Builders of CNC machine tools need to know where a feed axis stands, measured at its screw, including just after power returns and with no reference run. They need a separately mounted absolute rotary encoder. It bolts to a bracket, the screw turns it through a coupling or a toothed-belt pulley, and it reports to the control as serial data. It works among coolant spray, chips and vibration.

The connector is what gets damaged most. A fitter must be able to change it without disturbing the measuring parts.

The maker produces precision components for machine tools. It can tool up for a few dedicated pieces, but accepts at most one side action in any mould or die. Only a small crew at one clean bench can do fine alignment.

| Need | Target or limit |
|---|---|
| Volume | 10,000 a year |
| Resolution | 1,000,000 counts a turn, absolute; turns still counted with the main supply off |
| Speed | 4,000 rpm |
| Load on shaft | 100 N across, 10 mm from the tip; 50 N along, either way |
| Shaft run-out | 0.02 mm at most |
| Starting torque | 0.1 N m at most |
| Supply | 5 V ± 5 %, 0.3 A at most; 6 V battery in the cabinet |
| Room, without cable plug | 110 mm behind the mounting face, 78 mm wide, 120 mm high |
| Mass | 0.85 kg at most |
| Environment | 0 to 60 °C, 5 g, IP55 to IEC 60529 with the plug on |
| Bracket | 50 mm through bore, entered by 3 mm; four M5 cap screws on a 56 mm square, driven from behind |
| Coupling | 15 mm shaft, 33.5 mm proud of the mounting face; keyway for a 5 × 5 key, 20 mm long, open at the tip; DIN 471 circlip |
| Cable | fits receptacle MS3102A20-29P, 17 pins |

# The design

## What a million counts and a side load ask

One count is 1.3 seconds of arc, yet the shaft must carry 100 N of belt or coupling load. So this is a small spindle first and a sensor second. The disc must stay still while the shaft is pulled sideways, and coolant must stay out.

The bracket limits the girth. M5 screws on a 56 mm square sit 39.6 mm from the axis and their heads are 8.5 mm across, so a body behind them must stay within about 35.3 mm radius. Beside the screws the cover reaches 34.8 mm at most.

| Choice | Taken | Alternative | Why it loses |
|---|---|---|---|
| Fine reading | optical tracks, subdivided | magnet alone | one period a turn would have to be split 1,000,000 times |
| Absolute code | tracks of 32, 256 and 2,048 periods | 20-bit Gray disc | 262,144 periods at 19.7 mm radius are 0.47 µm each, under the light's 0.85 µm |
| Bearing spacing | 25 mm between centres | side by side, 9 mm | about 6.5 times the tilt |
| Outer rings | bonded | sliding, spring loaded | a 32.02 mm bore leaves play as large as the whole run-out limit |
| Cable exit | sideways, from a tower | out of the rear | at least 110.9 mm long, over the limit |

## Keeping an overhung disc still

The side load acts 37 mm in front of the front bearing's centre. With 25 mm between centres, the front bearing takes 100 × 62/25 = 248 N and the rear 148 N. Side by side, they would take 511 and 411 N over 9 mm. Tilt follows the sum of the reactions divided by the span, which gives the factor of 6.5.

Two 6002 bearings suit the 15 mm shaft. At a catalogue rating of about 5.6 kN, the side load alone gives (5,600/248)³ million turns, or some 48,000 h at 4,000 rpm. With 50 N of thrust and the wave washer's 89 N preload, the front bearing's equivalent load is about 380 N and its life about 13,000 h. The brief names no life, so the buyer must say what is needed. Class P5 is there for run-out. Nominal bending stress in the shaft is 3,700 N mm / 332 mm³ = 11 MPa at the front seat, and the same at the circlip groove beside it. Even a notch factor of 4 makes that only 44 MPa, against a fatigue strength of about 250 MPa for annealed 420.

A wave washer presses the front outer ring with 89 N while retaining compound cures round both outer rings. A rearward push goes from the rear outer ring into the optical base. A pull is held by the front outer ring's bond; the rear bearing's snap ring, on a step of the bore, stops a harder one.

## Naming the right line

The disc carries 2,048 lines. Splitting each 512 times gives 1,048,576 steps, which the processor scales to 1,000,000. A 256-line track names the fine line, and a track of 32 sine waves names the line of 256. A ring magnet on the rotor and a magnetoresistive sensor name the sine wave. That sensor may err by 360/32/2 = 5.6°. It also counts turns on the cabinet's battery. Sensor and processor aren't in the model yet. At 4,000 rpm the fine track runs at 2,048 × 66.7 = 137 kHz.

## A gap of 0.1 mm that the bench can set

A fine line pitch is 60 µm. The light is parallel within 2°, so across a 0.1 mm gap the mask's shadow strays by 3.5 µm; across 1 mm it would stray by 35 µm, over half a pitch.

A mask on the photodiodes would bring solder and the height of their package into that gap, and the board would hide it. I put the mask in front of the disc, in a nest of the optical base, with both chromium faces toward each other. The bench gauges mask, shaft shoulder and hub, then picks one shim from 0.2 to 0.8 mm in steps of 0.02. The photodiodes only gather light, so they stand 0.9 mm behind the disc.

The optical base is one casting. It retains the rear bearing, holds lamp and mask, walls in the disc and carries the boards. Its 37.17 mm pilot sits in a recess cut with the bearing bore. The scarce alignment work is thus confined to mask, shim and disc.

## Getting the cable out

The main board ends 77.2 mm behind the mounting face. A rear receptacle needs 12 mm for its tail and solder cups and 21.7 mm for its shell, so it ends at 110.9 mm even with its cups touching the board and no room for wires. A hollow tower on the cover turns it sideways, and the body ends at 100 mm. The tower is narrow enough to leave the upper mounting screws open to a driver.

Eleven wires end in a plug that goes down the tower to the main board. Their slack is a sleeved loop. Four screws and one plug free the receptacle. Two thin lamp wires run outside the disc's room, and no wire crosses to the rotor.

## Coolant

The shaft runs in its seal at 3.1 m/s. Fluoro rubber stands the heat of a rubbing lip better than nitrile, so the seal is made of it, with its sprung lip outward, on a track hardened to 50 HRC. The cover's O-ring has 2 mm cord in a 1.65 mm gland, a squeeze of about 17 %. The receptacle's gasket is pressed from 2 to 1.5 mm.

## Pieces and how they are made

At 10,000 a year, two casting dies, one mould and a steel-rule die are worth having.

| Piece | Material | Process | What that asks of the shape |
|---|---|---|---|
| Housing | aluminium A380 | die-cast, turned, drilled, tapped, painted | drafted pockets; bearing bore and recess cut together |
| Optical base | aluminium A380 | die-cast, turned, drilled, reamed, tapped | all cores pull along the axis |
| Shaft | stainless steel 420 | turned, milled, hardened, ground | centres at both ends |
| Bearing spacer | stainless steel 304 | turned, ground | parallel faces, 16 mm apart |
| Disc hub | brass C360 | turned | bore and disc seat in one chucking |
| Cover | PBT-GF30 | moulded, drilled, bored | one slide, for the tower |
| Receptacle gasket | nitrile rubber | cut from sheet | flat |
| Two boards | FR4 | etched, placed, reflowed, leaded parts soldered | 58 mm round |

Bearings, seals, circlips, screws, dowels, posts, lamp, disc, mask, magnet, receptacle and connectors are bought.

## Assembly and service

1. Build shaft, bearings, spacer, shims and circlips into a spindle.
2. Drop the wave washer into the housing, slide in the wet spindle, screw on the optical base with its lamp and dowels already in, and let the bond cure.
3. Fit shaft seal and O-ring; check run-out and starting torque.
4. Set the mask, pick the shim, press on the hub, glue in the magnet, then centre and glue the disc.
5. Add the detector board, posts and main board.
6. Slide on the cover with no wire attached, then fit gasket, plug and receptacle.
7. Calibrate, and test at full speed and on battery.

The hub has a puller groove, so it comes off with the disc whole. The bearings need heat to release their bond.

## Check against the brief

| Target | Verdict |
|---|---|
| 10,000 a year | met for tooling: no mould or die has more than one side action; the clean bench's pace is to be tested |
| 1,000,000 counts, turns kept | to be tested, once turn sensor and processor are added; 1,048,576 raw steps |
| 4,000 rpm | to be tested; 137 kHz, 3.1 m/s at the seal |
| 100 N and 50 N | met for strength in shaft (44 MPa with its notch, of about 250 MPa) and bearings (380 N of 5.6 kN); the bond is to be tested; see below for movement |
| Run-out 0.02 mm | to be tested on every unit |
| Starting torque 0.1 N m | to be tested on every unit |
| 5 V, 0.3 A | to be tested; processor 40, detector 10 and lamp 25 make 75 mA before the serial link |
| Room | met: 100 mm behind the face, 70 mm wide, 108.2 mm high |
| 0.85 kg | met: about 0.7 kg |
| 0 to 60 °C, 5 g, IP55 | to be tested, once the gap at 60 °C is mended (see below); every screw has thread locker |
| Bracket, coupling, cable | met: 50 × 3 mm spigot, 5.4 mm holes on 56 mm, 15 mm keyed shaft, the named receptacle |
| Connector change | met: four screws and one plug, measuring parts untouched |

Two weak spots stay open. Under the full side load the bearings should let the disc move by an estimated 0.011 mm. A single reading head sees that as 0.011/19 rad, about 2 minutes of arc, or 0.9 µm on a screw of 10 mm lead. A second head opposite would cancel it, at the price of more alignment. The brief sets no accuracy, so I have to ask the buyer whether one head will do; no answer is in yet. Also, aluminium outgrows steel, so the bearing preload is estimated to run out near 60 °C, leaving under 0.008 mm of end play. That comes out of the 0.02 mm gap tolerance, of which the shim's steps already take up to 0.01 mm, so little is left for gauging error. The disc's tilt under side load adds about 0.007 mm at the head, which makes 0.025 mm in all: a miss. Before release the shims need finer steps, and the preload must be raised to last to 60 °C, at the price of some bearing life.

design.py (build123d, millimetres) builds the pieces and their assembly, and ends with product, the parts list, where each made piece names the folder of its shop programs. Its other words: bodies: what moves as one, the first standing still; joins: how the copies of a body hold; joints: a tree, each at 0 in the pose drawn; flexible: thin and springy; cables: drawn only; order: each copy with the way it comes from, and how far; show: about six seconds of the product at work; stands: false if it is held, hung or bolted down; mounted: what a wall, door or bench holds; part_of: the larger machine; carries: the load of its use; yearly: how many are made in a year; spec: the ratings, loads, sizes and flows of such a product; tolerances: datums, sizes and fits that matter, by piece. Part 1 of 2:

FILE: design.py
"""Separately mounted absolute optical pulsecoder: 1,000,000 counts a turn, 4,000 rpm, 5 V.

Housing, shaft and cover are built about z, the shaft's axis: z is the depth behind the mounting face, and y is up.
"""
import math

from build123d import *


# Flange and barrel
FLANGE = 68
FLANGE_T = 4.5
FLANGE_CORNER = 2
FLANGE_CORNER_R, FLANGE_EDGE_R = 1, 0.5
FLANGE_SWELL, FLANGE_SWELL_L, FLANGE_SWELL_BLEND_R = 1, 38, 10  # each side swells round the barrel's foot
FLANGE_DRAFT = 2
MOUNT_PITCH = 56  # four M5 screws on a square
MOUNT_HOLE_D = 5.4
MOUNT_SEAT_D = 9.4  # flat for an ISO 4762 M5 head
SPIGOT_D = 50  # h6, centres the unit in its bracket
SPIGOT_L = 3
BARREL_D = 67.4  # at the cover's rim
BARREL_DRAFT = 1.1
BARREL_END = 25.5
BARREL_BLEND_R = 2
LEAD = 0.5  # lead-in of bores, spigots and shaft ends
EDGE = 0.3  # broken edges of the turned pieces
AXIS_HEIGHT = FLANGE / 2 + FLANGE_SWELL

# Bearings 6002, 15 x 32 x 9, and their neighbours
SHAFT_D = 15
BEARING_D = 32
BEARING_BORE = 32.02  # G6: retaining compound fills the play and bonds both outer rings
BEARING_W = 9
INNER_RING_D = 20.4
SHIELD_D, SHIELD_T = 27.4, 0.3
BALLS, BALL_D, BALL_CIRCLE = 9, 4.76, 23.5
FRONT_BEARING_Z = 9
SPACER_L = 16
SPACER_D = 20
SPACER_BORE = 15.1
SNAP_RING_D = 36.7  # ISO 464 ring of the rear bearing, the stop against a harder pull
SNAP_RING_T = 1.1
SNAP_RING_DEPTH = 3.2
SNAP_RECESS_D = 37.2  # H7, cut with the bearing bore: it centres the optical base
WAVE_OD, WAVE_ID, WAVE_T = 31.6, 24.8, 0.4
WAVE_HIGH = 2  # 3.8 when free: its 89 N preload the bearings against the optical base while their bond cures
SHIM_D, SHIM_T = 21, 1  # DIN 988; the rear one is picked to leave no end play
CLIP_T, CLIP_LUG, CLIP_BACK, CLIP_HOLE, CLIP_LUG_W, CLIP_GAP = 1, 3.6, 2.2, 1.7, 3.4, 3.3  # DIN 471 15 x 1
SEAL_D, SEAL_W = 30, 7  # DIN 3760 AS, in an H8 bore; its sprung lip faces out, toward the coolant
SEAL_SUNK = 0.5
LAND_D = 26  # the wall between seal and wave washer
REAR_BEARING_Z = FRONT_BEARING_Z + BEARING_W + SPACER_L
HOUSING_END = REAR_BEARING_Z + BEARING_W
BORE_FLOOR = FRONT_BEARING_Z - WAVE_HIGH
SEAL_FLOOR = SEAL_SUNK + SEAL_W - SPIGOT_L

# Inside of the housing
SEAT_D = 63.7  # the cover slides over it
SEAT_LEAD = 1.5
SCREW_LAND_D, SCREW_LAND_END = 64.9, 32  # under the cover's screws, wider than the O-ring
ORING_D, ORING_CORD = 60, 2
ORING_GROOVE_D, ORING_GROOVE_W = 60.5, 2.65  # the ring stands 64.5 across, and is squeezed by 17 per cent
ORING_GROOVE_Z = 36
TUBE_D = 40.4  # round the bearings
WALL_BORE = 57
RIBS, RIB_W = 6, 5
POCKET_FLOOR = 4.5
RECESS_OD, RECESS_ID, RECESS_FLOOR, RECESS_DRAFT = 45, 35.5, 1.5, 8  # cores out the spigot, which would be too thick to die-cast
POCKET_R, POCKET_FLOOR_R, POCKET_DRAFT = 2.5, 1.2, 1.4

# Screws: M2.5 throughout
THREAD_D, THREAD_PITCH = 2.5, 0.45
TAP_DRILL = THREAD_D - THREAD_PITCH
TAP_DEPTH, DRILL_DEPTH = 7, 8
TAP_MOUTH_D = 3
PAN_D, PAN_H = 5, 2.1  # ISO 7045
PAN_L = 6
RECEPTACLE_SCREW_L, RETAINER_SCREW_L = 8, 10
CSK_D, CSK_LAND = 4.7, 0.15  # ISO 7046
CSK_L = 8
SCREW_ANGLES = (90, 210, 330)  # cover and retainer screws, from +x
POST_ANGLES = (30, 150, 270)
COVER_SCREW_Z = 30
COVER_SCREW_HOLE = 2.7
COVER_SCREW_SUNK = 0.1

# Dowels ISO 2338, pressed into the optical base: one clocks it on the housing, two locate the detector board
DOWEL_D, DOWEL_L, DOWEL_OUT = 2.5, 6, 2.5
DOWEL_FIT, DOWEL_FIT_DEPTH = 2.48, 4.5  # reamed
DOWEL_DRILL, DOWEL_DRILL_DEPTH = 2.3, 5.2
DOWEL_HOLE, DOWEL_HOLE_DEPTH = 2.6, 3.5  # in housing and board
DOWEL_R, DOWEL_ANGLES, CLOCK_ANGLE = 26.3, (120, 300), 270

# Shaft
SHAFT_OUT = 33.5
KEY_W, KEY_DEPTH, KEY_L = 5, 3, 20  # DIN 6885, 5 x 5
KEY_ANGLE = 30
CLIP_GROOVE_D = 14.3  # DIN 471 15 x 1
CLIP_GROOVE_W = 1.1
TIP_GROOVE_W = 1.15
TIP_COLLAR = 2
BEARING_SEAT_D, BEARING_SEAT_BAND = 15.006, (-0.005, 0.003)  # k5
RELIEF_D = 14.8
SHOULDER_Z, SHAFT_END = HOUSING_END + 5.5, HOUSING_END + 13.5
SEAT_OVERRUN = 1  # each seat reaches under the spacer
JOURNAL_D, JOURNAL_BAND = 10.033, (-0.005, 0.004)  # 10 u6, pressed into the hub: the brass still grips it when hot
CENTRE_D = 3  # 60 degree centre for grinding
SEAL_TRACK, SEAL_TRACK_HRC = (-SPIGOT_L - 1, SEAL_FLOOR + 1), 50  # induction hardened and plunge ground
FRONT_CLIP_Z = FRONT_BEARING_Z - SHIM_T - CLIP_T
REAR_CLIP_Z = HOUSING_END + SHIM_T
GROOVES = (  # where each begins, and its width
    (TIP_COLLAR - SHAFT_OUT, TIP_GROOVE_W),
    (FRONT_CLIP_Z + CLIP_T - CLIP_GROOVE_W, CLIP_GROOVE_W),
    (REAR_CLIP_Z, CLIP_GROOVE_W),
)
RELIEF_FROM, RELIEF_TO = FRONT_BEARING_Z + BEARING_W + SEAT_OVERRUN, REAR_BEARING_Z - SEAT_OVERRUN

# Boards and posts
POST_R = 26
POST_AF, POST_STUD, POST_TAP = 5, 6, 6.5
SHORT_POST = 12  # the header stays 1 short of its socket
BOARD_D, BOARD_T = 58, 1.6
BOARD_HOLE = 2.7
BASE_L = 19  # the optical base, from the housing to the detector board
DETECTOR_Z = HOUSING_END + BASE_L
MAIN_Z = DETECTOR_Z + BOARD_T + SHORT_POST
MAIN_TOP = MAIN_Z + BOARD_T

# Optics: collimated light passes the slit mask, then the disc. Mask and disc face each other with their chromium.
# The turn sensor names one of 32 coarse lines, the coarse track one of 256, and that track one of the 2048 fine lines. The line is named
# rightly until the disc stands 0.39 off its axis; the rated side load moves it by 0.011.
HEAD_ANGLE, TRACK_R = 60, 19  # the middle of the beam
TRACK_PITCH, TRACK_W = 1.4, 1.1
TRACK_LINES = (0, 256, 2048, 32)  # from the inside out; the first is clear, for the monitor diode, and the last swells and narrows as a sine
FIELDS, FIELD_PITCH = 4, 1.04  # on each track, a quarter of a line apart in phase
WINDOW_L, WINDOW_W = 0.5, 0.7
ETCH = 0.02
DISC_D, DISC_BORE, DISC_T = 45, 17.6, 1.1  # the bore leaves room to centre the tracks, and takes the glue
ARRAY, ARRAY_T, ARRAY_CLEAR = 7, 2, 0.9  # it only gathers the light, well clear of the disc's back
MASK_D, MASK_T = 10, 1
OPTICAL_GAP = 0.1  # within 0.02, from the mask's face to the hub's seat
GAP_SHIM_D, GAP_SHIM_T = 16, 0.5  # under the hub: picked from 0.2 to 0.8 in steps of 0.02 to set the gap
DISC_Z = DETECTOR_Z - ARRAY_T - ARRAY_CLEAR - DISC_T
MASK_Z = DISC_Z - OPTICAL_GAP - MASK_T
HUB_BORE, HUB_D = 10, 17  # the bore is H7
HUB_FLANGE_D, HUB_FLANGE_T = 23, 3
PULLER_GROOVE_D, PULLER_GROOVE_W, PULLER_COLLAR = 15.6, 1.1, 1  # behind the disc: a collet draws the hub off with the disc whole
MAGNET_D, MAGNET_BORE, MAGNET_T = 12, 4, 2.5  # in the brass hub, clear of the magnetic shaft; the puller's spindle passes its bore
MAGNET_HOLE = 12.1
HUB_Z = SHOULDER_Z + GAP_SHIM_T
HUB_SEAT = DISC_Z - HUB_Z
HUB_L = HUB_SEAT + DISC_T + 0.1 + PULLER_GROOVE_W + PULLER_COLLAR
LAMP_D, LAMP_L, LAMP_RIM_D, LAMP_RIM_T = 8, 8, 9, 0.8
LENS_D, LENS_EDGE, LENS_CROWN = 7.4, 0.6, 2
LAMP_LEAD_L, LAMP_LEAD_PITCH = 4, 2.54
LAMP_Z = MASK_Z - 0.9 - LAMP_L

# Optical base: one casting retains the rear bearing, carries lamp, mask and boards, and walls the disc in
BASE_D, BASE_BORE, BASE_FLOOR = BOARD_D, 54, 5  # the detector board lies on its rim, and shuts the room
BASE_DRAFT, BASE_BORE_DRAFT, BASE_FOOT_EDGE = 1.5, 2.6, 0.6
BASE_CORNER_R, BASE_FLOOR_R = 1.5, 0.8
BASE_PILOT_D, BASE_PILOT_BORE, BASE_PILOT_L = SNAP_RECESS_D - 0.03, 32.6, 1.6
BASE_RELIEF_D, BASE_RELIEF_L = 25, 2.6  # over the circlip: the base bears on the outer ring only
BASE_SHAFT_HOLE = SHAFT_D + 0.4  # a narrow gap keeps the bearing's grease from the disc
RETAINER_SCREW_R, RETAINER_HOLE = 22, 2.9
BASE_BOSS_D, CHANNEL_BOSS_D, HOLDER_W = 5.2, 8.4, 12.8
HOLDER_BORE, HOLDER_RIM_BORE = 8.1, 9.2
NEST_D, NEST_DEPTH = MASK_D + 0.2, 0.5  # leaves room to set the mask true to the shaft's axis before its glue is cured
CHANNEL_R, CHANNEL_W = 28.4, 4.4  # the lamp's wires run under the floor and up the outside
WIRE_SLOT_W, WIRE_SLOT_DEPTH = 4, 2.4
NEST_FLOOR, LAMP_SEAT = MASK_Z - HOUSING_END, LAMP_Z + LAMP_RIM_T - HOUSING_END
HOLDER_TOP = NEST_FLOOR + NEST_DEPTH

# Cover
COVER_END = 100
COVER_D = 69.2  # at the mould's parting
COVER_PARTING = 27.5
COVER_RIM_D = 68.2
COVER_DRAFT = 0.8
COVER_EDGE_R = 1.2
COVER_BORE, COVER_BORE_DRAFT = 63.3, 0.7  # as moulded
COVER_SEAT_D, COVER_SEAT_L = SEAT_D + 0.1, 18  # bored true, so that the screws can't pull it out of round on the O-ring
COVER_MOUTH_D, COVER_MOUTH_END = SCREW_LAND_D + 0.1, SCREW_LAND_END + 0.3  # the screw holes lie in this step, and pass the O-ring untouched
ORING_LEAD = 15  # degrees, from that step to the seat
COVER_FLOOR_T, COVER_FLOOR_R = 3, 1
PANEL_W, PANEL_END, PANEL_STEP, PANEL_R = 48.6, 95.5, 0.2, 1.5  # the seam that the mould's slide leaves
TOWER, TOWER_R, TOWER_TOP = 40.5, 4.5, 50.8
TOWER_EDGE_R, TOWER_DRAFT = 0.5, 0.6
TOWER_ROOT = 20
TOWER_Z = COVER_END - TOWER / 2
TOWER_OPENING = 33.6
BOSS_R = 4
PILOT_RIB_W, PILOT_D = 1.8, 29.4  # four ribs centre the receptacle
INSERT_D, INSERT_L = 3.5, 5
INSERT_HEAD_D, INSERT_HEAD_T = 4.8, 1.5  # the receptacle is clamped on the four heads, which set the gasket's squeeze
BOSS_CORE_D, BOSS_CORE_L = 3, 20
LABEL_Z, LABEL_W, LABEL_ARC, LABEL_T = 37.5, 15.5, 88, 0.1

# Receptacle MS3102A20-29P, MIL-DTL-5015 shell size 20, thread 1 1/4-18 UNEF
PLATE, PLATE_T, PLATE_R, PLATE_EDGE_R = 38.1, 2.6, 3, 0.4
PLATE_PITCH, PLATE_HOLE = 29.4, 3.1
SHELL_D, SHELL_BORE, SHELL_L = 29.9, 26.8, 21.7
COUPLING_D, COUPLING_PITCH = 31.75, 25.4 / 18
COUPLING_FROM, COUPLING_TO = 5.1, 19.6
SHELL_TAIL_D, SHELL_TAIL_L = 29, 8
SHELL_KEY_W, SHELL_KEY_H = 2.2, 1.4
INSULATOR_TOP = 7
PIN_D, PIN_L, CUP_D, CUP_L, CUP_BORE = 1.6, 8, 2.6, 4, 1.8  # size 16 contacts
OUTER_PINS_R, INNER_PINS_R = 9.2, 4.4
CONTACTS = {
    **{letter: (OUTER_PINS_R, 75 - 30 * k) for k, letter in enumerate("ABCDEFGHJKLM")},
    **{letter: (INNER_PINS_R, 45 - 90 * k) for k, letter in enumerate("NPRS")},
    "T": (0, 0),
}
GASKET, GASKET_R = 38.5, 3.5
GASKET_T = 2  # 50 Shore A, squeezed by 0.5: the thinnest sheet on a sunken face still presses
GASKET_BORE, GASKET_HOLE = 29.5, 5
GASKET_SUNK, GASKET_CLEAR = 0.85, 0.2  # its recess in the tower's top
GASKET_SQUEEZE = GASKET_T - INSERT_HEAD_T
PLATE_Y = TOWER_TOP - GASKET_SUNK + INSERT_HEAD_T

# Plugs, sockets and wires
STACK_AT = (0, -17)  # 2 x 8 header between the boards
STACK_PITCH, STACK_PINS, STACK_HOLE = 2.54, 8, 1
STACK_BAR, STACK_STRIP, STACK_PIN, STACK_OUT, STACK_TAIL = 2.5, 8.5, 0.64, 6, 3
PH_PITCH, PH_HOLE, PH_TAIL = 2, 0.75, 3.4  # JST PH, side entry
PH_HIGH, PH_BACK, PH_MOUTH, PH_WALL, PH_DEEP = 4.8, 1.35, 6.25, 0.6, 5
PH_END, PH_GRIP, PH_KEY_W = 1.95, 1.8, 1.6
PH_TIGHT = 0.06  # the plug's friction lock
HARNESS_AT = (0, 19)  # its mouth faces up the tower
HARNESS = "HDANFGTRSKJ"  # the contact that each way of the plug is wired to, from +x
LAMP_SOCKET_R = 11
BACKUP_AT = (19, -6)
BACKUP_D, BACKUP_H, BACKUP_PITCH, BACKUP_HOLE = 11.5, 5.5, 10, 1.1
WIRE_D, LAMP_WIRE_D = 1.2, 0.8
LOOP_Y, LOOP_Z, LOOP_R = 17, 90, 6  # the slack that lets the receptacle stand aside while the plug goes in
SLEEVE_D, SLEEVE_BORE, SLEEVE_LEG = 5.6, 4.9, 6  # binds that loop

ON = (Align.CENTER, Align.CENTER, Align.MIN)
UNDER = (Align.CENTER, Align.CENTER, Align.MAX)


def slope(degrees):
    return math.tan(math.radians(degrees))


def polar(radius, degrees):
    return radius * math.cos(math.radians(degrees)), radius * math.sin(math.radians(degrees))


def radial(degrees, radius, z):
    """A plane that faces outward from the axis."""
    return Plane((*polar(radius, degrees), z), x_dir=(0, 0, 1), z_dir=(*polar(1, degrees), 0))


def half_section(*corners, rounds=()):
    """A half section from (radius, z) corners; rounds gives (corner, radius) pairs."""
    with BuildSketch(Plane.XZ, mode=Mode.PRIVATE) as section:
        with BuildLine():
            Polyline(*corners, close=True)
        make_face()
        for corner, radius in rounds:
            fillet(section.vertices().sort_by_distance(corners[corner])[0], radius)
    return section.sketch


def rims(part, diameter):
    return part.edges().filter_by(GeomType.CIRCLE).filter_by(lambda edge: abs(2 * edge.radius - diameter) < 1e-3)


def cover_radius(z):
    return COVER_D / 2 - (z - COVER_PARTING) * slope(COVER_DRAFT)


POSTS = [polar(POST_R, angle) for angle in POST_ANGLES]
RETAINER_SCREWS = [polar(RETAINER_SCREW_R, angle) for angle in SCREW_ANGLES]
BOARD_DOWELS, CLOCK_DOWEL = [polar(DOWEL_R, angle) for angle in DOWEL_ANGLES], polar(DOWEL_R, CLOCK_ANGLE)
HEAD_AT, LAMP_SOCKET_AT = polar(TRACK_R, HEAD_ANGLE), polar(LAMP_SOCKET_R, HEAD_ANGLE)
TRACK_OFFSETS = [(k - (len(TRACK_LINES) - 1) / 2) * TRACK_PITCH for k in range(len(TRACK_LINES))]
BASE_FOOT_R = BASE_D / 2 + BASE_L * slope(BASE_DRAFT)
ORING_LEAD_END = COVER_MOUTH_END + (COVER_MOUTH_D - COVER_SEAT_D) / 2 / slope(ORING_LEAD)
BARREL_ROOT_R = BARREL_D / 2 + (BARREL_END - FLANGE_T) * slope(BARREL_DRAFT)
COVER_SCREW_R = cover_radius(COVER_SCREW_Z) - COVER_SCREW_SUNK
COUNTERSINK_D = CSK_D + 2 * (CSK_LAND + COVER_SCREW_SUNK)
TOWER_PLANE = Plane((0, TOWER_TOP, TOWER_Z), x_dir=(1, 0, 0), z_dir=(0, 1, 0))
GASKET_PLANE = TOWER_PLANE.offset(-GASKET_SUNK)


def flange_outline():
    with BuildSketch(mode=Mode.PRIVATE) as outline:
        Rectangle(FLANGE, FLANGE)
        chamfer(outline.vertices(), FLANGE_CORNER)
        fillet(outline.vertices(), FLANGE_CORNER_R)
        with BuildSketch(mode=Mode.PRIVATE) as swell:
            with BuildLine():
                arc = SagittaArc((-FLANGE_SWELL_L / 2, FLANGE / 2), (FLANGE_SWELL_L / 2, FLANGE / 2), FLANGE_SWELL)
                Line(arc @ 1, arc @ 0)
            make_face()
        with PolarLocations(0, 4):
            add(swell.sketch)
        fillet(outline.vertices().sort_by_distance((0, 0, 0))[:8], FLANGE_SWELL_BLEND_R)
    return outline.sketch


def housing_body():
    """The flange and the barrel, as the die leaves them."""
    foot = BARREL_ROOT_R + BARREL_BLEND_R + EDGE  # the round on the flange's edge runs out into the barrel's blend
    with BuildPart(mode=Mode.PRIVATE) as body:
        barrel = half_section(
            (0, 0), (foot + FLANGE_T, 0), (foot, FLANGE_T), (BARREL_ROOT_R, FLANGE_T), (BARREL_D / 2, BARREL_END), (0, BARREL_END), rounds=[(3, BARREL_BLEND_R)])
        revolve(barrel, Axis.Z)
        extrude(flange_outline(), amount=BARREL_END, taper=FLANGE_DRAFT, mode=Mode.INTERSECT)
        with BuildPart() as flange:
            extrude(flange_outline(), amount=FLANGE_T, taper=FLANGE_DRAFT)
            fillet(flange.edges().group_by(Axis.Z)[-1], FLANGE_EDGE_R)
        with Locations((0, 0, FLANGE_T)), GridLocations(MOUNT_PITCH, MOUNT_PITCH, 2, 2):
            Cylinder(MOUNT_SEAT_D / 2, BARREL_BLEND_R, align=ON, mode=Mode.SUBTRACT)  # seats for the screw heads
    return body.part


def housing_pocket(top):
    """One of the cored pockets between bearing tube, outer wall and ribs"""
    grown = (top - HOUSING_END) * slope(POCKET_DRAFT)
    with BuildPart(mode=Mode.PRIVATE) as pocket:
        with BuildSketch(Plane.XY.offset(top)) as mouth:
            Circle(WALL_BORE / 2 + grown)
            Circle(TUBE_D / 2 - grown, mode=Mode.SUBTRACT)
            with PolarLocations(0, RIBS // 2, POST_ANGLES[0], 180):
                Rectangle(FLANGE, RIB_W - 2 * grown, mode=Mode.SUBTRACT)
            fillet(mouth.vertices().filter_by(lambda corner: abs(corner.Y) > 1), POCKET_R + grown)
        extrude(mouth.sketch.faces().sort_by(Axis.X)[0], amount=POCKET_FLOOR - top, taper=POCKET_DRAFT)
        fillet(pocket.edges().group_by(Axis.Z)[0], POCKET_FLOOR_R)
    return pocket.part


def spigot_recess():
    """The ring that is cored out of the spigot's face"""
    top = -SPIGOT_L - 1
    lean = (RECESS_FLOOR - top) * slope(RECESS_DRAFT)
    return half_section(
        (RECESS_ID / 2, top), (RECESS_OD / 2, top), (RECESS_OD / 2 - lean, RECESS_FLOOR), (RECESS_ID / 2 + lean, RECESS_FLOOR),
        rounds=[(2, POCKET_FLOOR_R), (3, POCKET_FLOOR_R)])


def make_housing():
    with BuildPart() as housing:
        add(housing_body())
        Cylinder(SPIGOT_D / 2, SPIGOT_L, align=UNDER)
        chamfer(rims(housing, SPIGOT_D).sort_by(Axis.Z)[0], LEAD)
        revolve(spigot_recess(), Axis.Z, mode=Mode.SUBTRACT)
        # the cover's seat with its screw land and O-ring groove
        seat = half_section(
            (0, BARREL_END), (SCREW_LAND_D / 2, BARREL_END), (SCREW_LAND_D / 2, SCREW_LAND_END), (SEAT_D / 2, SCREW_LAND_END + SEAT_LEAD),
            (SEAT_D / 2, HOUSING_END - SEAT_LEAD), (SEAT_D / 2 - LEAD, HOUSING_END), (0, HOUSING_END))
        revolve(seat, Axis.Z)
        with BuildSketch(Plane.XY.offset(ORING_GROOVE_Z)):
            Circle(BARREL_D / 2)
            Circle(ORING_GROOVE_D / 2, mode=Mode.SUBTRACT)
        extrude(amount=ORING_GROOVE_W, mode=Mode.SUBTRACT)
        pocket = housing_pocket(HOUSING_END)
        with PolarLocations(0, RIBS):
            add(pocket, mode=Mode.SUBTRACT)
        # seats of the seal, the wave washer, the bearings and the snap ring
        step = HOUSING_END - SNAP_RING_DEPTH
        bore = half_section(
            (0, -SPIGOT_L), (SEAL_D / 2 + LEAD, -SPIGOT_L), (SEAL_D / 2, 2 * LEAD - SPIGOT_L), (SEAL_D / 2, SEAL_FLOOR), (LAND_D / 2, SEAL_FLOOR),
            (LAND_D / 2, BORE_FLOOR), (BEARING_BORE / 2, BORE_FLOOR), (BEARING_BORE / 2, step - LEAD), (BEARING_BORE / 2 + LEAD, step),
            (SNAP_RECESS_D / 2, step), (SNAP_RECESS_D / 2, HOUSING_END - EDGE), (SNAP_RECESS_D / 2 + EDGE, HOUSING_END), (0, HOUSING_END))
        revolve(bore, Axis.Z, mode=Mode.SUBTRACT)
        with Locations((0, 0, FLANGE_T)), GridLocations(MOUNT_PITCH, MOUNT_PITCH, 2, 2):
            Hole(MOUNT_HOLE_D / 2, FLANGE_T)
        with Locations((0, 0, HOUSING_END)), Locations(*RETAINER_SCREWS):
            CounterSinkHole(THREAD_D / 2, TAP_MOUTH_D / 2, TAP_DEPTH, 90)
            Hole(TAP_DRILL / 2, DRILL_DEPTH)
        with Locations((*CLOCK_DOWEL, HOUSING_END)):
            CounterSinkHole(DOWEL_HOLE / 2, TAP_MOUTH_D / 2, DOWEL_HOLE_DEPTH, 90)
        with Locations(*[radial(angle, SCREW_LAND_D / 2, COVER_SCREW_Z) for angle in SCREW_ANGLES]):
            Cylinder(THREAD_D / 2, TAP_DEPTH, align=UNDER, mode=Mode.SUBTRACT)
            Cylinder(TAP_DRILL / 2, DRILL_DEPTH, align=UNDER, mode=Mode.SUBTRACT)
    return housing.part


def make_shaft():
    with BuildPart() as shaft:
        r, seat, relief, journal = SHAFT_D / 2, BEARING_SEAT_D / 2, RELIEF_D / 2, JOURNAL_D / 2
        front, rear = FRONT_CLIP_Z + CLIP_T / 2, REAR_CLIP_Z + CLIP_T / 2
        outline = half_section(
            (0, -SHAFT_OUT), (r - LEAD, -SHAFT_OUT), (r, LEAD - SHAFT_OUT), (r, front), (seat, front),
            (seat, RELIEF_FROM), (relief, RELIEF_FROM + LEAD), (relief, RELIEF_TO - LEAD), (seat, RELIEF_TO),
            (seat, rear), (r, rear), (r, SHOULDER_Z - LEAD), (r - LEAD, SHOULDER_Z),
            (journal, SHOULDER_Z), (journal, SHAFT_END - 2 * LEAD), (journal - LEAD, SHAFT_END), (0, SHAFT_END))
        revolve(outline, Axis.Z)
        for z, width in GROOVES:
            with BuildSketch(Plane.XY.offset(z)):
                Circle(SHAFT_D)
                Circle(CLIP_GROOVE_D / 2, mode=Mode.SUBTRACT)
            extrude(amount=width, mode=Mode.SUBTRACT)
        with BuildSketch(radial(0, r, -SHAFT_OUT)):
            SlotOverall(2 * KEY_L, KEY_W)  # the keyway runs out through the tip
        extrude(amount=-KEY_DEPTH, mode=Mode.SUBTRACT)
        with Locations((0, 0, -SHAFT_OUT)):
            Cone(CENTRE_D / 2, 0, CENTRE_D / 2 / slope(30), align=ON, mode=Mode.SUBTRACT)
        with Locations((0, 0, SHAFT_END)):
            Cone(0, CENTRE_D / 2, CENTRE_D / 2 / slope(30), align=UNDER, mode=Mode.SUBTRACT)
    return shaft.part


def make_spacer():
    with BuildPart() as spacer:
        with BuildSketch():
            Circle(SPACER_D / 2)
            Circle(SPACER_BORE / 2, mode=Mode.SUBTRACT)
        extrude(amount=SPACER_L)
        chamfer(spacer.edges().filter_by(GeomType.CIRCLE), EDGE)
    return spacer.part


def radial_strip(radius, degrees, width):
    """A round-ended strip that runs outward from a place."""
    with BuildSketch(mode=Mode.PRIVATE) as strip:
        with PolarLocations(radius + BASE_D / 4, 1, degrees):
            SlotCenterToCenter(BASE_D / 2, width)
    return strip.sketch


def cored(outline, top, floor, degrees):
    """The hollow that a core of this outline leaves, narrowing from its top down to its floor."""
    with BuildPart(mode=Mode.PRIVATE) as core:
        extrude(Pos(0, 0, top) * outline, amount=floor - top)
        draft(core.faces().filter_by(Plane.XY, reverse=True), Plane.XY.offset(top), -degrees)
    return core.part


def base_room(top, floor, holder):
    """One storey of the disc's room, between the bosses; the lamp's holder stands in the lower one"""
    lean = (BASE_L - top) * slope(BASE_BORE_DRAFT)
    with BuildPart(mode=Mode.PRIVATE) as room:
        with BuildSketch(mode=Mode.PRIVATE) as mouth:
            Circle(BASE_BORE / 2 - lean)
            with Locations(*POSTS, *BOARD_DOWELS):
                Circle(BASE_BOSS_D / 2 + lean, mode=Mode.SUBTRACT)
            if holder:
                add(radial_strip(TRACK_R, HEAD_ANGLE, HOLDER_W), mode=Mode.SUBTRACT)
            else:
                with Locations(polar(CHANNEL_R, HEAD_ANGLE)):
                    Circle(CHANNEL_BOSS_D / 2 + lean, mode=Mode.SUBTRACT)
            corners = mouth.vertices().filter_by(lambda corner: math.hypot(corner.X, corner.Y) > BASE_BORE / 2 - lean - 1e-3)
            fillet(corners, BASE_CORNER_R + (top - HOLDER_TOP) * slope(BASE_BORE_DRAFT))
        add(cored(mouth.sketch, top, floor, BASE_BORE_DRAFT))
        if holder:
            fillet(room.edges().group_by(Axis.Z)[0], BASE_FLOOR_R)
    return room.part


def base_body(front=0, rear=BASE_L):
    """The cup of the optical base, as the die leaves it"""
    lean = slope(BASE_DRAFT)
    with BuildPart(mode=Mode.PRIVATE) as body:
        revolve(half_section((0, front), (BASE_FOOT_R - front * lean, front), (BASE_FOOT_R - rear * lean, rear), (0, rear)), Axis.Z)
        add(base_room(rear, HOLDER_TOP, holder=False), mode=Mode.SUBTRACT)
        add(base_room(HOLDER_TOP, BASE_FLOOR, holder=True), mode=Mode.SUBTRACT)
        add(cored(radial_strip(CHANNEL_R, HEAD_ANGLE, CHANNEL_W + 2 * rear * lean), rear, front, BASE_DRAFT), mode=Mode.SUBTRACT)
    return body.part


def make_optical_base():
    with BuildPart() as base:
        add(base_body())
        edge = half_section((BASE_FOOT_R - BASE_FOOT_EDGE, 0), (BASE_FOOT_R + BASE_FOOT_EDGE, 0), (BASE_FOOT_R + BASE_FOOT_EDGE, 2 * BASE_FOOT_EDGE))
        revolve(edge, Axis.Z, mode=Mode.SUBTRACT)
        outer, inner = BASE_PILOT_D / 2, BASE_PILOT_BORE / 2
        pilot = half_section(
            (inner, 0), (inner, EDGE - BASE_PILOT_L), (inner + EDGE, -BASE_PILOT_L), (outer - EDGE, -BASE_PILOT_L), (outer, EDGE - BASE_PILOT_L), (outer, 0))
        revolve(pilot, Axis.Z)
        bore = half_section(
            (0, 0), (BASE_RELIEF_D / 2, 0), (BASE_RELIEF_D / 2, BASE_RELIEF_L), (BASE_SHAFT_HOLE / 2 + EDGE, BASE_RELIEF_L),
            (BASE_SHAFT_HOLE / 2, BASE_RELIEF_L + EDGE), (BASE_SHAFT_HOLE / 2, BASE_FLOOR), (0, BASE_FLOOR))
        revolve(bore, Axis.Z, mode=Mode.SUBTRACT)
        # the lamp goes in from the front, and the mask covers its bore
        with Locations((*HEAD_AT, HOLDER_TOP)):
            CounterBoreHole(HOLDER_BORE / 2, NEST_D / 2, NEST_DEPTH)
        with Locations(Location((*HEAD_AT, LAMP_SEAT))):
            Cylinder(HOLDER_RIM_BORE / 2, LAMP_SEAT + BASE_PILOT_L, align=UNDER, mode=Mode.SUBTRACT)
        extrude(radial_strip(TRACK_R, HEAD_ANGLE, WIRE_SLOT_W), amount=WIRE_SLOT_DEPTH, mode=Mode.SUBTRACT)
        with Locations((0, 0, BASE_FLOOR)), Locations(*RETAINER_SCREWS):
            Hole(RETAINER_HOLE / 2, BASE_FLOOR)
        with Locations((0, 0, BASE_L)), Locations(*POSTS):
            CounterSinkHole(THREAD_D / 2, TAP_MOUTH_D / 2, TAP_DEPTH, 90)
            Hole(TAP_DRILL / 2, DRILL_DEPTH)
        with Locations(*[Location((*xy, BASE_L)) for xy in BOARD_DOWELS], Location((*CLOCK_DOWEL, 0), (180, 0, 0))):
            CounterSinkHole(DOWEL_FIT / 2, DOWEL_D / 2 + EDGE, DOWEL_FIT_DEPTH, 90)
            Hole(DOWEL_DRILL / 2, DOWEL_DRILL_DEPTH)
    return base.part


def make_hub():
    with BuildPart() as hub:
        Cylinder(HUB_D / 2, HUB_L, align=ON)
        with Locations((0, 0, HUB_SEAT)):
            Cylinder(HUB_FLANGE_D / 2, HUB_FLANGE_T, align=UNDER)
        with Locations((0, 0, HUB_L)):
            CounterBoreHole(HUB_BORE / 2, MAGNET_HOLE / 2, MAGNET_T)
        chamfer(rims(hub, HUB_BORE).sort_by(Axis.Z)[0], LEAD)
        ends = rims(hub, HUB_D).sort_by(Axis.Z)
        chamfer([ends[0], ends[-1], *rims(hub, HUB_FLANGE_D), rims(hub, MAGNET_HOLE).sort_by(Axis.Z)[-1]], EDGE)
        with BuildSketch(Plane.XY.offset(HUB_L - PULLER_COLLAR)):
            Circle(HUB_FLANGE_D / 2)
            Circle(PULLER_GROOVE_D / 2, mode=Mode.SUBTRACT)
        extrude(amount=-PULLER_GROOVE_W, mode=Mode.SUBTRACT)
    return hub.part


def cover_room():
    """The hollow of the cover as it is moulded"""
    floor, bore, lean = COVER_END - COVER_FLOOR_T, COVER_BORE / 2, slope(COVER_BORE_DRAFT)
    mouth = bore + (COVER_MOUTH_D - COVER_SEAT_D) / 2
    section = half_section(
        (0, BARREL_END), (mouth + (COVER_MOUTH_END - BARREL_END) * lean, BARREL_END), (mouth, COVER_MOUTH_END), (bore, ORING_LEAD_END),
        (bore - (floor - ORING_LEAD_END) * lean, floor), (0, floor), rounds=[(4, COVER_FLOOR_R)])
    with BuildPart(mode=Mode.PRIVATE) as room:
        revolve(section, Axis.Z)
    return room.part


def panel_outline():
    """The patch round the tower that the slide forms, seen from above."""
    with BuildSketch(Plane.ZX, mode=Mode.PRIVATE) as outline:
        with Locations((COVER_PARTING, 0)):
            Rectangle(PANEL_END - COVER_PARTING, PANEL_W, align=(Align.MIN, Align.CENTER))
        fillet(outline.vertices().group_by(Axis.X)[-1], PANEL_R)
    return outline.sketch


def cover_shell():
    """The cover as it leaves the mould."""
    with BuildPart(mode=Mode.PRIVATE) as cover:
        skin = half_section(
            (0, BARREL_END), (COVER_RIM_D / 2, BARREL_END), (COVER_D / 2, COVER_PARTING), (cover_radius(COVER_END), COVER_END), (0, COVER_END),
            rounds=[(1, LEAD), (3, COVER_EDGE_R)])
        revolve(skin, Axis.Z)
        with BuildPart():
            extrude(panel_outline(), amount=COVER_D)
            with Locations((0, 0, BARREL_END)):
                Cone(cover_radius(BARREL_END) + PANEL_STEP, cover_radius(COVER_END) + PANEL_STEP, COVER_END - BARREL_END, align=ON, mode=Mode.INTERSECT)
        # the tower, flush with the rear and drafted on its other three sides
        spread = (TOWER_TOP - TOWER_ROOT) * slope(TOWER_DRAFT)
        with BuildSketch(TOWER_PLANE):
            RectangleRounded(TOWER, TOWER, TOWER_R)
        with BuildSketch(TOWER_PLANE.offset(TOWER_ROOT - TOWER_TOP)):
            with Locations((0, spread / 2)):
                RectangleRounded(TOWER + 2 * spread, TOWER + spread, TOWER_R)
        loft(ruled=True)
        fillet(cover.faces().sort_by(Axis.Y)[-1].edges(), TOWER_EDGE_R)
        # the wire way, between four bosses and four centring ribs
        with BuildSketch(TOWER_PLANE) as opening:
            Rectangle(TOWER_OPENING, TOWER_OPENING)
            with GridLocations(PLATE_PITCH + 2 * BOSS_R, PLATE_PITCH + 2 * BOSS_R, 2, 2):
                RectangleRounded(4 * BOSS_R, 4 * BOSS_R, BOSS_R / 1.2, mode=Mode.SUBTRACT)
            with PolarLocations(PILOT_D / 2, 4):
                Rectangle(BOSS_R, PILOT_RIB_W, align=(Align.MIN, Align.CENTER), mode=Mode.SUBTRACT)
        extrude(amount=TOWER_ROOT - TOWER_TOP, taper=TOWER_DRAFT, mode=Mode.SUBTRACT)
        add(cover_room(), mode=Mode.SUBTRACT)
        with BuildSketch(GASKET_PLANE):
            RectangleRounded(GASKET + 2 * GASKET_CLEAR, GASKET + 2 * GASKET_CLEAR, GASKET_R + GASKET_CLEAR)
        extrude(amount=GASKET_SUNK, mode=Mode.SUBTRACT)
        with Locations(GASKET_PLANE), GridLocations(PLATE_PITCH, PLATE_PITCH, 2, 2):
            Hole(INSERT_D / 2, INSERT_L)
            Cone(BOSS_CORE_D / 2 - BOSS_CORE_L * slope(TOWER_DRAFT), BOSS_CORE_D / 2, BOSS_CORE_L, align=UNDER, mode=Mode.SUBTRACT)
    return cover.part


def make_cover():
    with BuildPart() as cover:
        add(cover_shell())
        with Locations(*[radial(angle, cover_radius(COVER_SCREW_Z), COVER_SCREW_Z) for angle in SCREW_ANGLES]):
            CounterSinkHole(COVER_SCREW_HOLE / 2, COUNTERSINK_D / 2, CSK_L, 90)
        # the bored step under the screws, the O-ring's lead and its seat
        mouth, seat, end = COVER_MOUTH_D / 2, COVER_SEAT_D / 2, BARREL_END + COVER_SEAT_L
        bore = half_section(
            (0, BARREL_END), (mouth + LEAD, BARREL_END), (mouth, BARREL_END + 2 * LEAD), (mouth, COVER_MOUTH_END), (seat, ORING_LEAD_END), (seat, end), (0, end))
        revolve(bore, Axis.Z, mode=Mode.SUBTRACT)
    return cover.part


def make_gasket():
    with BuildPart() as gasket:
        with BuildSketch():
            RectangleRounded(GASKET, GASKET, GASKET_R)
            Circle(GASKET_BORE / 2, mode=Mode.SUBTRACT)
            with GridLocations(PLATE_PITCH, PLATE_PITCH, 2, 2):
                Circle(GASKET_HOLE / 2, mode=Mode.SUBTRACT)
        extrude(amount=GASKET_T)
    return gasket.part


def make_label():
    near, far = LABEL_Z, LABEL_Z + LABEL_W
    with BuildPart() as label:
        film = half_section((cover_radius(near), near), (cover_radius(near) + LABEL_T, near), (cover_radius(far) + LABEL_T, far), (cover_radius(far), far))
        revolve(film, Axis.Z, LABEL_ARC)
    return label.part


def stack_pins():
    return GridLocations(STACK_PITCH, STACK_PITCH, STACK_PINS, 2)


def ph_pins(ways):
    return GridLocations(PH_PITCH, 0, ways, 1)


def make_detector_board():
    with BuildPart() as board:
        with BuildSketch():
            Circle(BOARD_D / 2)
            with Locations(*POSTS):
                Circle(BOARD_HOLE / 2, mode=Mode.SUBTRACT)
            with Locations(*BOARD_DOWELS):
                Circle(DOWEL_HOLE / 2, mode=Mode.SUBTRACT)
            add(radial_strip(CHANNEL_R, HEAD_ANGLE, WIRE_SLOT_W), mode=Mode.SUBTRACT)  # for the lamp's wires, outside the base's wall
            with Locations(STACK_AT), stack_pins():
                Circle(STACK_HOLE / 2, mode=Mode.SUBTRACT)
            with Locations(Location(LAMP_SOCKET_AT, HEAD_ANGLE + 90)), ph_pins(2):
                Circle(PH_HOLE / 2, mode=Mode.SUBTRACT)
        extrude(amount=BOARD_T)
    return board.part


def make_main_board():
    with BuildPart() as board:
        with BuildSketch():
            Circle(BOARD_D / 2)
            with Locations(*POSTS):
                Circle(BOARD_HOLE / 2, mode=Mode.SUBTRACT)
            with Locations(STACK_AT), stack_pins():
                Circle(STACK_HOLE / 2, mode=Mode.SUBTRACT)
            with Locations(HARNESS_AT), ph_pins(len(HARNESS)):
                Circle(PH_HOLE / 2, mode=Mode.SUBTRACT)
            with Locations(BACKUP_AT), GridLocations(0, BACKUP_PITCH, 1, 2):
                Circle(BACKUP_HOLE / 2, mode=Mode.SUBTRACT)
        extrude(amount=BOARD_T)
    return board.part


# Bought parts


def make_inner_ring():
    with BuildPart() as ring:
        with BuildSketch():
            Circle(INNER_RING_D / 2)
            Circle(SHAFT_D / 2, mode=Mode.SUBTRACT)
        extrude(amount=BEARING_W)
        chamfer(rims(ring, SHAFT_D), 0.3)
        with Locations((0, 0, BEARING_W / 2)):
            Torus(BALL_CIRCLE / 2, BALL_D / 2 + 0.01, mode=Mode.SUBTRACT)  # raceway
    return ring.part


def make_outer_ring():
    with BuildPart() as ring:
        with BuildSketch():
            Circle(BEARING_D / 2)
            Circle(SHIELD_D / 2, mode=Mode.SUBTRACT)
        extrude(amount=BEARING_W)
        chamfer(rims(ring, BEARING_D), 0.3)
        with BuildSketch(Plane.XY.offset(SHIELD_T), Plane.XY.offset(BEARING_W - 2 * SHIELD_T)):
            Circle(SHIELD_D / 2)
            Circle(INNER_RING_D / 2 + SHIELD_T, mode=Mode.SUBTRACT)
        extrude(amount=SHIELD_T)
        with Locations((0, 0, BEARING_W / 2)), PolarLocations(BALL_CIRCLE / 2, BALLS, 90):
            Sphere(BALL_D / 2, rotation=(0, 0, 180))
    return ring.part


def make_located_outer_ring():
    with BuildPart() as ring:
        add(make_outer_ring())
        with BuildSketch(Plane.XY.offset(BEARING_W - SNAP_RING_DEPTH)):
            Circle(SNAP_RING_D / 2)
            Circle(SHIELD_D / 2, mode=Mode.SUBTRACT)
        extrude(amount=SNAP_RING_T)
    return ring.part


def make_wave_washer():
    wave = (WAVE_HIGH - WAVE_T) / 2
    edges = [Edge.make_spline([(*polar(d / 2, a), wave + wave * math.cos(math.radians(3 * a))) for a in range(0, 360, 10)], periodic=True) for d in (WAVE_ID, WAVE_OD)]
    with BuildPart() as washer:
        extrude(Face.make_surface_from_curves(*edges), amount=WAVE_T, dir=(0, 0, 1))
    return washer.part


def make_shim(bore, outside, thickness):
    with BuildPart() as shim:
        with BuildSketch():
            Circle(outside / 2)
            Circle(bore / 2 + 0.03, mode=Mode.SUBTRACT)
        extrude(amount=thickness)
    return shim.part


def make_circlip():
    inner, across = CLIP_GROOVE_D / 2, (CLIP_GAP + CLIP_LUG_W) / 2
    with BuildPart() as clip:
        with BuildSketch() as flat:
            with Locations((0, 0.2 * CLIP_BACK)):
                Circle(inner + 0.8 * CLIP_BACK)  # the ring thins towards its lugs
            with Locations((-across, -0.6 * inner), (across, -0.6 * inner)):
                Rectangle(CLIP_LUG_W, inner + CLIP_LUG, align=(Align.CENTER, Align.MAX))
            Circle(inner + CLIP_LUG, mode=Mode.INTERSECT)
            Circle(inner, mode=Mode.SUBTRACT)
            Rectangle(CLIP_GAP, inner + 2 * CLIP_LUG, align=(Align.CENTER, Align.MAX), mode=Mode.SUBTRACT)
            fillet(flat.vertices(), 0.15 * CLIP_BACK)
            down = math.sqrt((inner + CLIP_LUG - CLIP_HOLE) ** 2 - across**2)
            with Locations((-across, -down), (across, -down)):
                Circle(CLIP_HOLE / 2, mode=Mode.SUBTRACT)
        extrude(amount=CLIP_T)
    return clip.part


def make_shaft_seal():
    r, h, w = SHAFT_D / 2, (SEAL_D - SHAFT_D) / 2, SEAL_W
    case = [(0.93, 0), (1, 0.1), (1, 0.9), (0.93, 1), (0.76, 1), (0.72, 0.95), (0.72, 0.28)]
    lip = [(0.3, 0.28), (0.25, 0.42), (0.3, 0.56), (0.3, 0.76), (0.36, 0.8), (0.36, 0.88), (0.3, 0.95), (0.23, 0.95), (0, 0.72), (0.205, 0.28), (0.22, 0)]
    dust_lip = [(0.25, 0.02), (0.25, 0.2), (0, 0.1), (0, 0.04)]
    with BuildPart() as seal:
        with BuildSketch(Plane.XZ):
            with BuildLine():
                Polyline(*[(r + a * h, b * w) for a, b in case], *[(r + a * w, b * w) for a, b in lip], close=True)
            make_face()
            with Locations((r + 0.34 * w, 0.66 * w)):
                Circle(0.07 * w)  # garter spring
            with BuildLine():
                Polyline(*[(r + a * w, b * w) for a, b in dust_lip], close=True)
            make_face()
        revolve(axis=Axis.Z)
    return seal.part


def make_o_ring():
    with BuildPart() as ring:
        Torus((ORING_D + ORING_CORD) / 2, ORING_CORD / 2)
    return ring.part


def cross_recess(top):
    with BuildPart(mode=Mode.PRIVATE) as recess:
        with Locations((0, 0, top)):
            Cone(0.5, 1.45, 1.4, align=UNDER)
        with BuildSketch(Plane.XY.offset(top)):
            Rectangle(3, 0.7)
            Rectangle(0.7, 3)
            Rectangle(1.3, 1.3, rotation=45)
        extrude(amount=-1.4, mode=Mode.INTERSECT)
    return recess.part


def make_pan_screw(length):
    with BuildPart() as screw:
        Cylinder(PAN_D / 2, PAN_H, align=ON)
        fillet(screw.edges().sort_by(Axis.Z)[-1], 1.1)
        Cylinder(THREAD_D / 2, length, align=UNDER)
        chamfer(screw.edges().sort_by(Axis.Z)[0], 0.3)
        add(cross_recess(PAN_H), mode=Mode.SUBTRACT)
    return screw.part


def make_cover_screw():
    with BuildPart() as screw:
        Cylinder(CSK_D / 2, CSK_LAND, align=UNDER)
        with Locations((0, 0, -CSK_LAND)):
            Cone(THREAD_D / 2, CSK_D / 2, (CSK_D - THREAD_D) / 2, align=UNDER)
        Cylinder(THREAD_D / 2, CSK_L, align=UNDER)
        chamfer(screw.edges().sort_by(Axis.Z)[0], 0.3)
        add(cross_recess(0), mode=Mode.SUBTRACT)
    return screw.part


def make_insert():
    with BuildPart() as insert:
        Cylinder(INSERT_D / 2, INSERT_L, align=UNDER)  # the knurl is drawn at the size of its hole
        Cylinder(INSERT_HEAD_D / 2, INSERT_HEAD_T, align=ON)
        Hole(THREAD_D / 2)
    return insert.part


def make_post(length):
    undercut = 1.5 * THREAD_PITCH
    with BuildPart() as post:
        Cylinder(0.59 * POST_AF, length, align=ON)
        chamfer(post.edges().filter_by(GeomType.CIRCLE), 0.08 * POST_AF)
        with BuildSketch():
            RegularPolygon(POST_AF / 2, 6, major_radius=False, rotation=30)
        extrude(amount=length, mode=Mode.INTERSECT)
        with Locations((0, 0, length)):
            Hole(THREAD_D / 2, POST_TAP)
        Cylinder(THREAD_D / 2 - 0.65 * THREAD_PITCH, undercut, align=UNDER)
        with Locations((0, 0, -undercut)):
            Cylinder(THREAD_D / 2, POST_STUD - undercut, align=UNDER)
        chamfer(post.edges().group_by(Axis.Z)[0], 0.6 * THREAD_PITCH)
    return post.part


def make_code_disc():
    with BuildPart() as disc:
        with BuildSketch():
            Circle(DISC_D / 2)
            Circle(DISC_BORE / 2, mode=Mode.SUBTRACT)
        extrude(amount=DISC_T)
        for offset in TRACK_OFFSETS:
            with BuildSketch():
                Circle(TRACK_R + offset + TRACK_W / 2)
                Circle(TRACK_R + offset - TRACK_W / 2, mode=Mode.SUBTRACT)
            extrude(amount=ETCH, mode=Mode.SUBTRACT)
    return disc.part


def fields():
    """The middle of each field, seen from the middle of the beam: four on each track of lines, and one for the monitor."""
    row = [(k - (FIELDS - 1) / 2) * FIELD_PITCH for k in range(FIELDS)]
    return Locations(*[(math.sqrt((TRACK_R + offset) ** 2 - y**2) - TRACK_R, y) for offset, lines in zip(TRACK_OFFSETS, TRACK_LINES) for y in (row if lines else [0])])


def make_slit_mask():
    with BuildPart() as mask:
        Cylinder(MASK_D / 2, MASK_T, align=ON)
        with BuildSketch(Plane.XY.offset(MASK_T)):
            with fields():
                Rectangle(WINDOW_W, WINDOW_L)
        extrude(amount=-ETCH, mode=Mode.SUBTRACT)
    return mask.part


def make_photodiode_array():
    with BuildPart() as array:
        Box(ARRAY, ARRAY, ARRAY_T, align=ON)
        with BuildSketch():
            Rectangle(len(TRACK_LINES) * TRACK_PITCH, FIELDS * FIELD_PITCH)  # one window
        extrude(amount=0.3, mode=Mode.SUBTRACT)
    return array.part


def make_lamp():
    with BuildPart() as lamp:
        Cylinder(LAMP_RIM_D / 2, LAMP_RIM_T, align=ON)
        Cylinder(LAMP_D / 2, LAMP_L - LENS_CROWN, align=ON)
        with Locations((0, 0, LAMP_L - LENS_CROWN)):
            CounterBoreHole(LENS_D / 2 - 0.2, LENS_D / 2, LENS_EDGE, LAMP_L - LENS_CROWN - LAMP_RIM_T)
        with Locations((0, 0, LAMP_RIM_T)):
            Box(0.4, 0.4, 0.3, align=ON)  # the point source, at the lens's focus
        with GridLocations(0, LAMP_LEAD_PITCH, 1, 2):
            Box(0.5, 0.5, LAMP_LEAD_L, align=UNDER)
    return lamp.part


def make_lens():
    radius = ((LENS_D / 2) ** 2 + LENS_CROWN**2) / (2 * LENS_CROWN)
    with BuildPart() as lens:
        with BuildSketch(Plane.XZ):
            with BuildLine():
                edge = Polyline((0, LENS_CROWN), (0, -LENS_EDGE), (LENS_D / 2, -LENS_EDGE), (LENS_D / 2, 0))
                RadiusArc(edge @ 0, edge @ 1, radius)
            make_face()
        revolve(axis=Axis.Z)
    return lens.part


def make_magnet():
    with BuildPart() as magnet:
        Cylinder(MAGNET_D / 2, MAGNET_T, align=ON)
        Hole(MAGNET_BORE / 2)
        chamfer(magnet.edges().filter_by(GeomType.CIRCLE), 0.2)
    return magnet.part


def make_dowel():
    with BuildPart() as dowel:
        Cylinder(DOWEL_D / 2, DOWEL_L, align=ON)
        chamfer(dowel.edges().filter_by(GeomType.CIRCLE), DOWEL_D / 10)
    return dowel.part


def make_header_pins():
    with BuildPart() as pins:
        with Locations((0, 0, -STACK_TAIL)), stack_pins():
            Box(STACK_PIN, STACK_PIN, STACK_TAIL + STACK_BAR + STACK_OUT, align=ON)
    return pins.part

def make_header_bar():
    with BuildPart() as bar:
        Box(STACK_PINS * STACK_PITCH, 2 * STACK_PITCH, STACK_BAR, align=ON)
        add(make_header_pins(), mode=Mode.SUBTRACT)
    return bar.part


def make_socket_strip():
    with BuildPart() as strip:
        Box(STACK_PINS * STACK_PITCH, 2 * STACK_PITCH, STACK_STRIP, align=ON)
        with Locations((0, 0, STACK_STRIP)), stack_pins():
            Box(STACK_PIN, STACK_PIN, STACK_OUT + LEAD, align=UNDER, mode=Mode.SUBTRACT)
            Cone(STACK_PIN / 2, STACK_PIN + 0.2, LEAD, align=UNDER, mode=Mode.SUBTRACT)  # leads the pin in
        with stack_pins():
            Box(STACK_PIN, STACK_PIN, STACK_TAIL, align=UNDER)
    return strip.part


def ph_tongue(ways, tight=0):
    """The part of a plug that enters its socket, with the key on top."""
    width = (ways - 1) * PH_PITCH + 2 * (PH_END - PH_WALL) + tight
    with BuildPart(mode=Mode.PRIVATE) as tongue:
        with Locations((0, PH_DEEP / 2 - PH_MOUTH, PH_HIGH / 2)):
            Box(width, PH_DEEP, PH_HIGH - 2 * PH_WALL)
            Box(PH_KEY_W, PH_DEEP, PH_HIGH / 2, align=ON)
    return tongue.part


def make_ph_socket(ways):
    with BuildPart() as socket:
        with Locations((0, (PH_BACK - PH_MOUTH) / 2)):
            Box((ways - 1) * PH_PITCH + 2 * PH_END, PH_BACK + PH_MOUTH, PH_HIGH, align=ON)
        add(ph_tongue(ways), mode=Mode.SUBTRACT)
        with ph_pins(ways):
            Box(0.5, 0.5, PH_TAIL, align=UNDER)
    return socket.part


def make_ph_plug(ways):
    with BuildPart() as plug:
        add(ph_tongue(ways, PH_TIGHT))
        with Locations((0, -PH_MOUTH - PH_GRIP / 2, PH_HIGH / 2)):
            Box((ways - 1) * PH_PITCH + 2 * PH_END, PH_GRIP, PH_HIGH - PH_WALL)
        with BuildSketch(Plane.XZ.offset(PH_MOUTH + PH_GRIP)):
            with Locations((0, PH_HIGH / 2)), ph_pins(ways):
                Rectangle(1.4, 1.6)  # a way for each crimped wire
        extrude(amount=-PH_GRIP, mode=Mode.SUBTRACT)
    return plug.part


def make_backup_capacitor():
    with BuildPart() as capacitor:
        Cylinder(BACKUP_D / 2, BACKUP_H, align=ON)
        fillet(capacitor.edges().sort_by(Axis.Z)[-1], 0.6)
        with GridLocations(0, BACKUP_PITCH, 1, 2):
            Box(0.8, 0.3, STACK_TAIL, align=UNDER)
    return capacitor.part


def make_sleeve():
    with BuildPart() as sleeve:
        with BuildLine() as path:
            Line((-LOOP_R, SLEEVE_LEG), (-LOOP_R, 0))
            CenterArc((0, 0), LOOP_R, 180, 180)
            Line((LOOP_R, 0), (LOOP_R, SLEEVE_LEG))
        with BuildSketch(Plane((-LOOP_R, SLEEVE_LEG, 0), z_dir=(0, -1, 0))):
            Circle(SLEEVE_D / 2)
            Circle(SLEEVE_BORE / 2, mode=Mode.SUBTRACT)
        sweep(path=path.line)
    return sleeve.part


def coupling_groove():
    """One turn of the receptacle's thread groove."""
    root, crest = SHELL_D / 2 + 0.1, COUPLING_D / 2 + 0.1
    foot = COUPLING_PITCH / 14
    mouth = foot + (crest - root) * slope(30)
    with BuildPart(mode=Mode.PRIVATE) as groove:
        with BuildLine() as path:
            Helix(COUPLING_PITCH, COUPLING_PITCH, root)
        sweep(half_section((root, -foot), (crest, -mouth), (crest, mouth), (root, foot)), path.line, is_frenet=True)
    return groove.part


def make_receptacle_shell():
    neck, crest = SHELL_D / 2, COUPLING_D / 2
    run_out = (crest - neck) * slope(35)
    groove = coupling_groove()
    with BuildPart() as shell:
        barrel = half_section(
            (0, 0), (neck, 0), (neck, COUPLING_FROM), (crest, COUPLING_FROM + run_out), (crest, COUPLING_TO - run_out), (neck, COUPLING_TO),
            (neck, SHELL_L), (0, SHELL_L), rounds=[(6, LEAD)])
        revolve(barrel, Axis.Z)
        for turn in range(12):
            with Locations((0, 0, COUPLING_TO + (0.05 - turn) * COUPLING_PITCH - COUPLING_PITCH / 2)):
                add(groove, mode=Mode.SUBTRACT)
        with BuildPart() as plate:
            with BuildSketch():
                RectangleRounded(PLATE, PLATE, PLATE_R)
            extrude(amount=PLATE_T)
            fillet(plate.edges().group_by(Axis.Z)[-1], PLATE_EDGE_R)
            with GridLocations(PLATE_PITCH, PLATE_PITCH, 2, 2):
                Hole(PLATE_HOLE / 2)
        Cylinder(SHELL_TAIL_D / 2, SHELL_TAIL_L, align=UNDER)
        chamfer(rims(shell, SHELL_TAIL_D).sort_by(Axis.Z)[0], LEAD)
        Hole(SHELL_BORE / 2)
        with Locations((0, SHELL_BORE / 2 - SHELL_KEY_H, INSULATOR_TOP)):
            Box(SHELL_KEY_W, SHELL_KEY_H + LEAD, SHELL_L - INSULATOR_TOP - 3, align=(Align.CENTER, Align.MIN, Align.MIN))  # keys the plug
    return shell.part


def make_receptacle_insulator():
    with BuildPart() as insulator:
        with BuildSketch(Plane.XY.offset(-SHELL_TAIL_L)):
            Circle(SHELL_BORE / 2)
        extrude(amount=SHELL_TAIL_L + INSULATOR_TOP)
        add(make_receptacle_contacts(), mode=Mode.SUBTRACT)
    return insulator.part


def make_receptacle_contacts():
    with BuildPart() as contact:
        Cylinder(PIN_D / 2, SHELL_TAIL_L + INSULATOR_TOP + PIN_L, align=ON)
        fillet(contact.edges().sort_by(Axis.Z)[-1], 0.6)
        with Locations((0, 0, SHELL_TAIL_L)):
            Cylinder(CUP_D / 2, CUP_L)  # the collar that the insulator holds
        Cylinder(CUP_D / 2, CUP_L, align=UNDER)
        with Locations((0, 0, -CUP_L)):
            Cylinder(CUP_BORE / 2, CUP_L - 1, align=ON, mode=Mode.SUBTRACT)  # solder cup
    with BuildPart() as contacts:
        with Locations(*[(*polar(*place), -SHELL_TAIL_L) for place in CONTACTS.values()]):
            add(contact.part)
    return contacts.part


# Places: the shaft points to +x and the tower stands up
UNIT = Location(Plane((0, 0, AXIS_HEIGHT), x_dir=(0, -1, 0), z_dir=(-1, 0, 0)))
RECEPTACLE = UNIT * Location(TOWER_PLANE.offset(PLATE_Y - TOWER_TOP))
FORWARD, REARWARD, UP, DOWN = (1, 0, 0), (-1, 0, 0), (0, 0, 1), (0, 0, -1)


def at(x, y, z):
    return UNIT * Pos(x, y, z)


def point(x, y, z):
    return [-z, -x, AXIS_HEIGHT + y]


def wire(diameter, colour, *stations):
    """A wire through (place, heading) stations, given about the shaft's axis."""
    return {"d": diameter, "finish": f"{colour} plastic", "through": [["housing", point(*place), [-way[2], -way[0], way[1]]] for place, way in stations]}


def step_aside(start, end, y):
    """The level run at height y between two quarter bends, which carries a wire from one (x, z) to another."""
    reach, bend = math.dist(start, end), 3.5 * WIRE_D
    way = ((end[0] - start[0]) / reach, 0, (end[1] - start[1]) / reach)
    return [((x + side * bend * way[0], y, z + side * bend * way[2]), way) for side, (x, z) in ((1, start), (-1, end))]


def harness_wire(way, colour):
    """Up from the plug, back over it, round the sleeved loop and up the tower into a contact's cup."""
    bend, up, down = 3.5 * WIRE_D, (0, 1, 0), (0, -1, 0)
    x, z = HARNESS_AT[0] + ((len(HARNESS) - 1) / 2 - way) * PH_PITCH, MAIN_TOP + PH_HIGH / 2
    mouth_y = HARNESS_AT[1] + PH_MOUTH
    free_y, cup_y = mouth_y + PH_GRIP + LEAD, PLATE_Y - SHELL_TAIL_L - CUP_L
    out, back = polar(WIRE_D / 2, 180 * way) if way < 2 else polar(1.47 * WIRE_D, 40 * way + 160)  # two wires in the middle, nine round them
    radius, loop_z = LOOP_R + out, LOOP_Z + back
    across, along = polar(*CONTACTS[HARNESS[way]])
    leg, cup = (radius, loop_z), (across, TOWER_Z - along)
    stations = [
        ((x, mouth_y, z), up), ((x, free_y, z), up), *step_aside((x, z), (-radius, loop_z), free_y + bend), ((-radius, free_y, loop_z), down),
        ((-radius, LOOP_Y, loop_z), down), ((0, LOOP_Y - radius, loop_z), (1, 0, 0)), ((radius, LOOP_Y, loop_z), up)]
    if math.dist(leg, cup) > 2 * bend:
        stations += [((radius, cup_y - 2 * bend, loop_z), up), *step_aside(leg, cup, cup_y - bend)]
    else:
        stations += [((radius, LOOP_Y + SLEEVE_LEG + 1, loop_z), up)]
    return wire(WIRE_D, colour, *stations, ((cup[0], cup_y, cup[1]), up), ((cup[0], cup_y + CUP_L - 1, cup[1]), up))
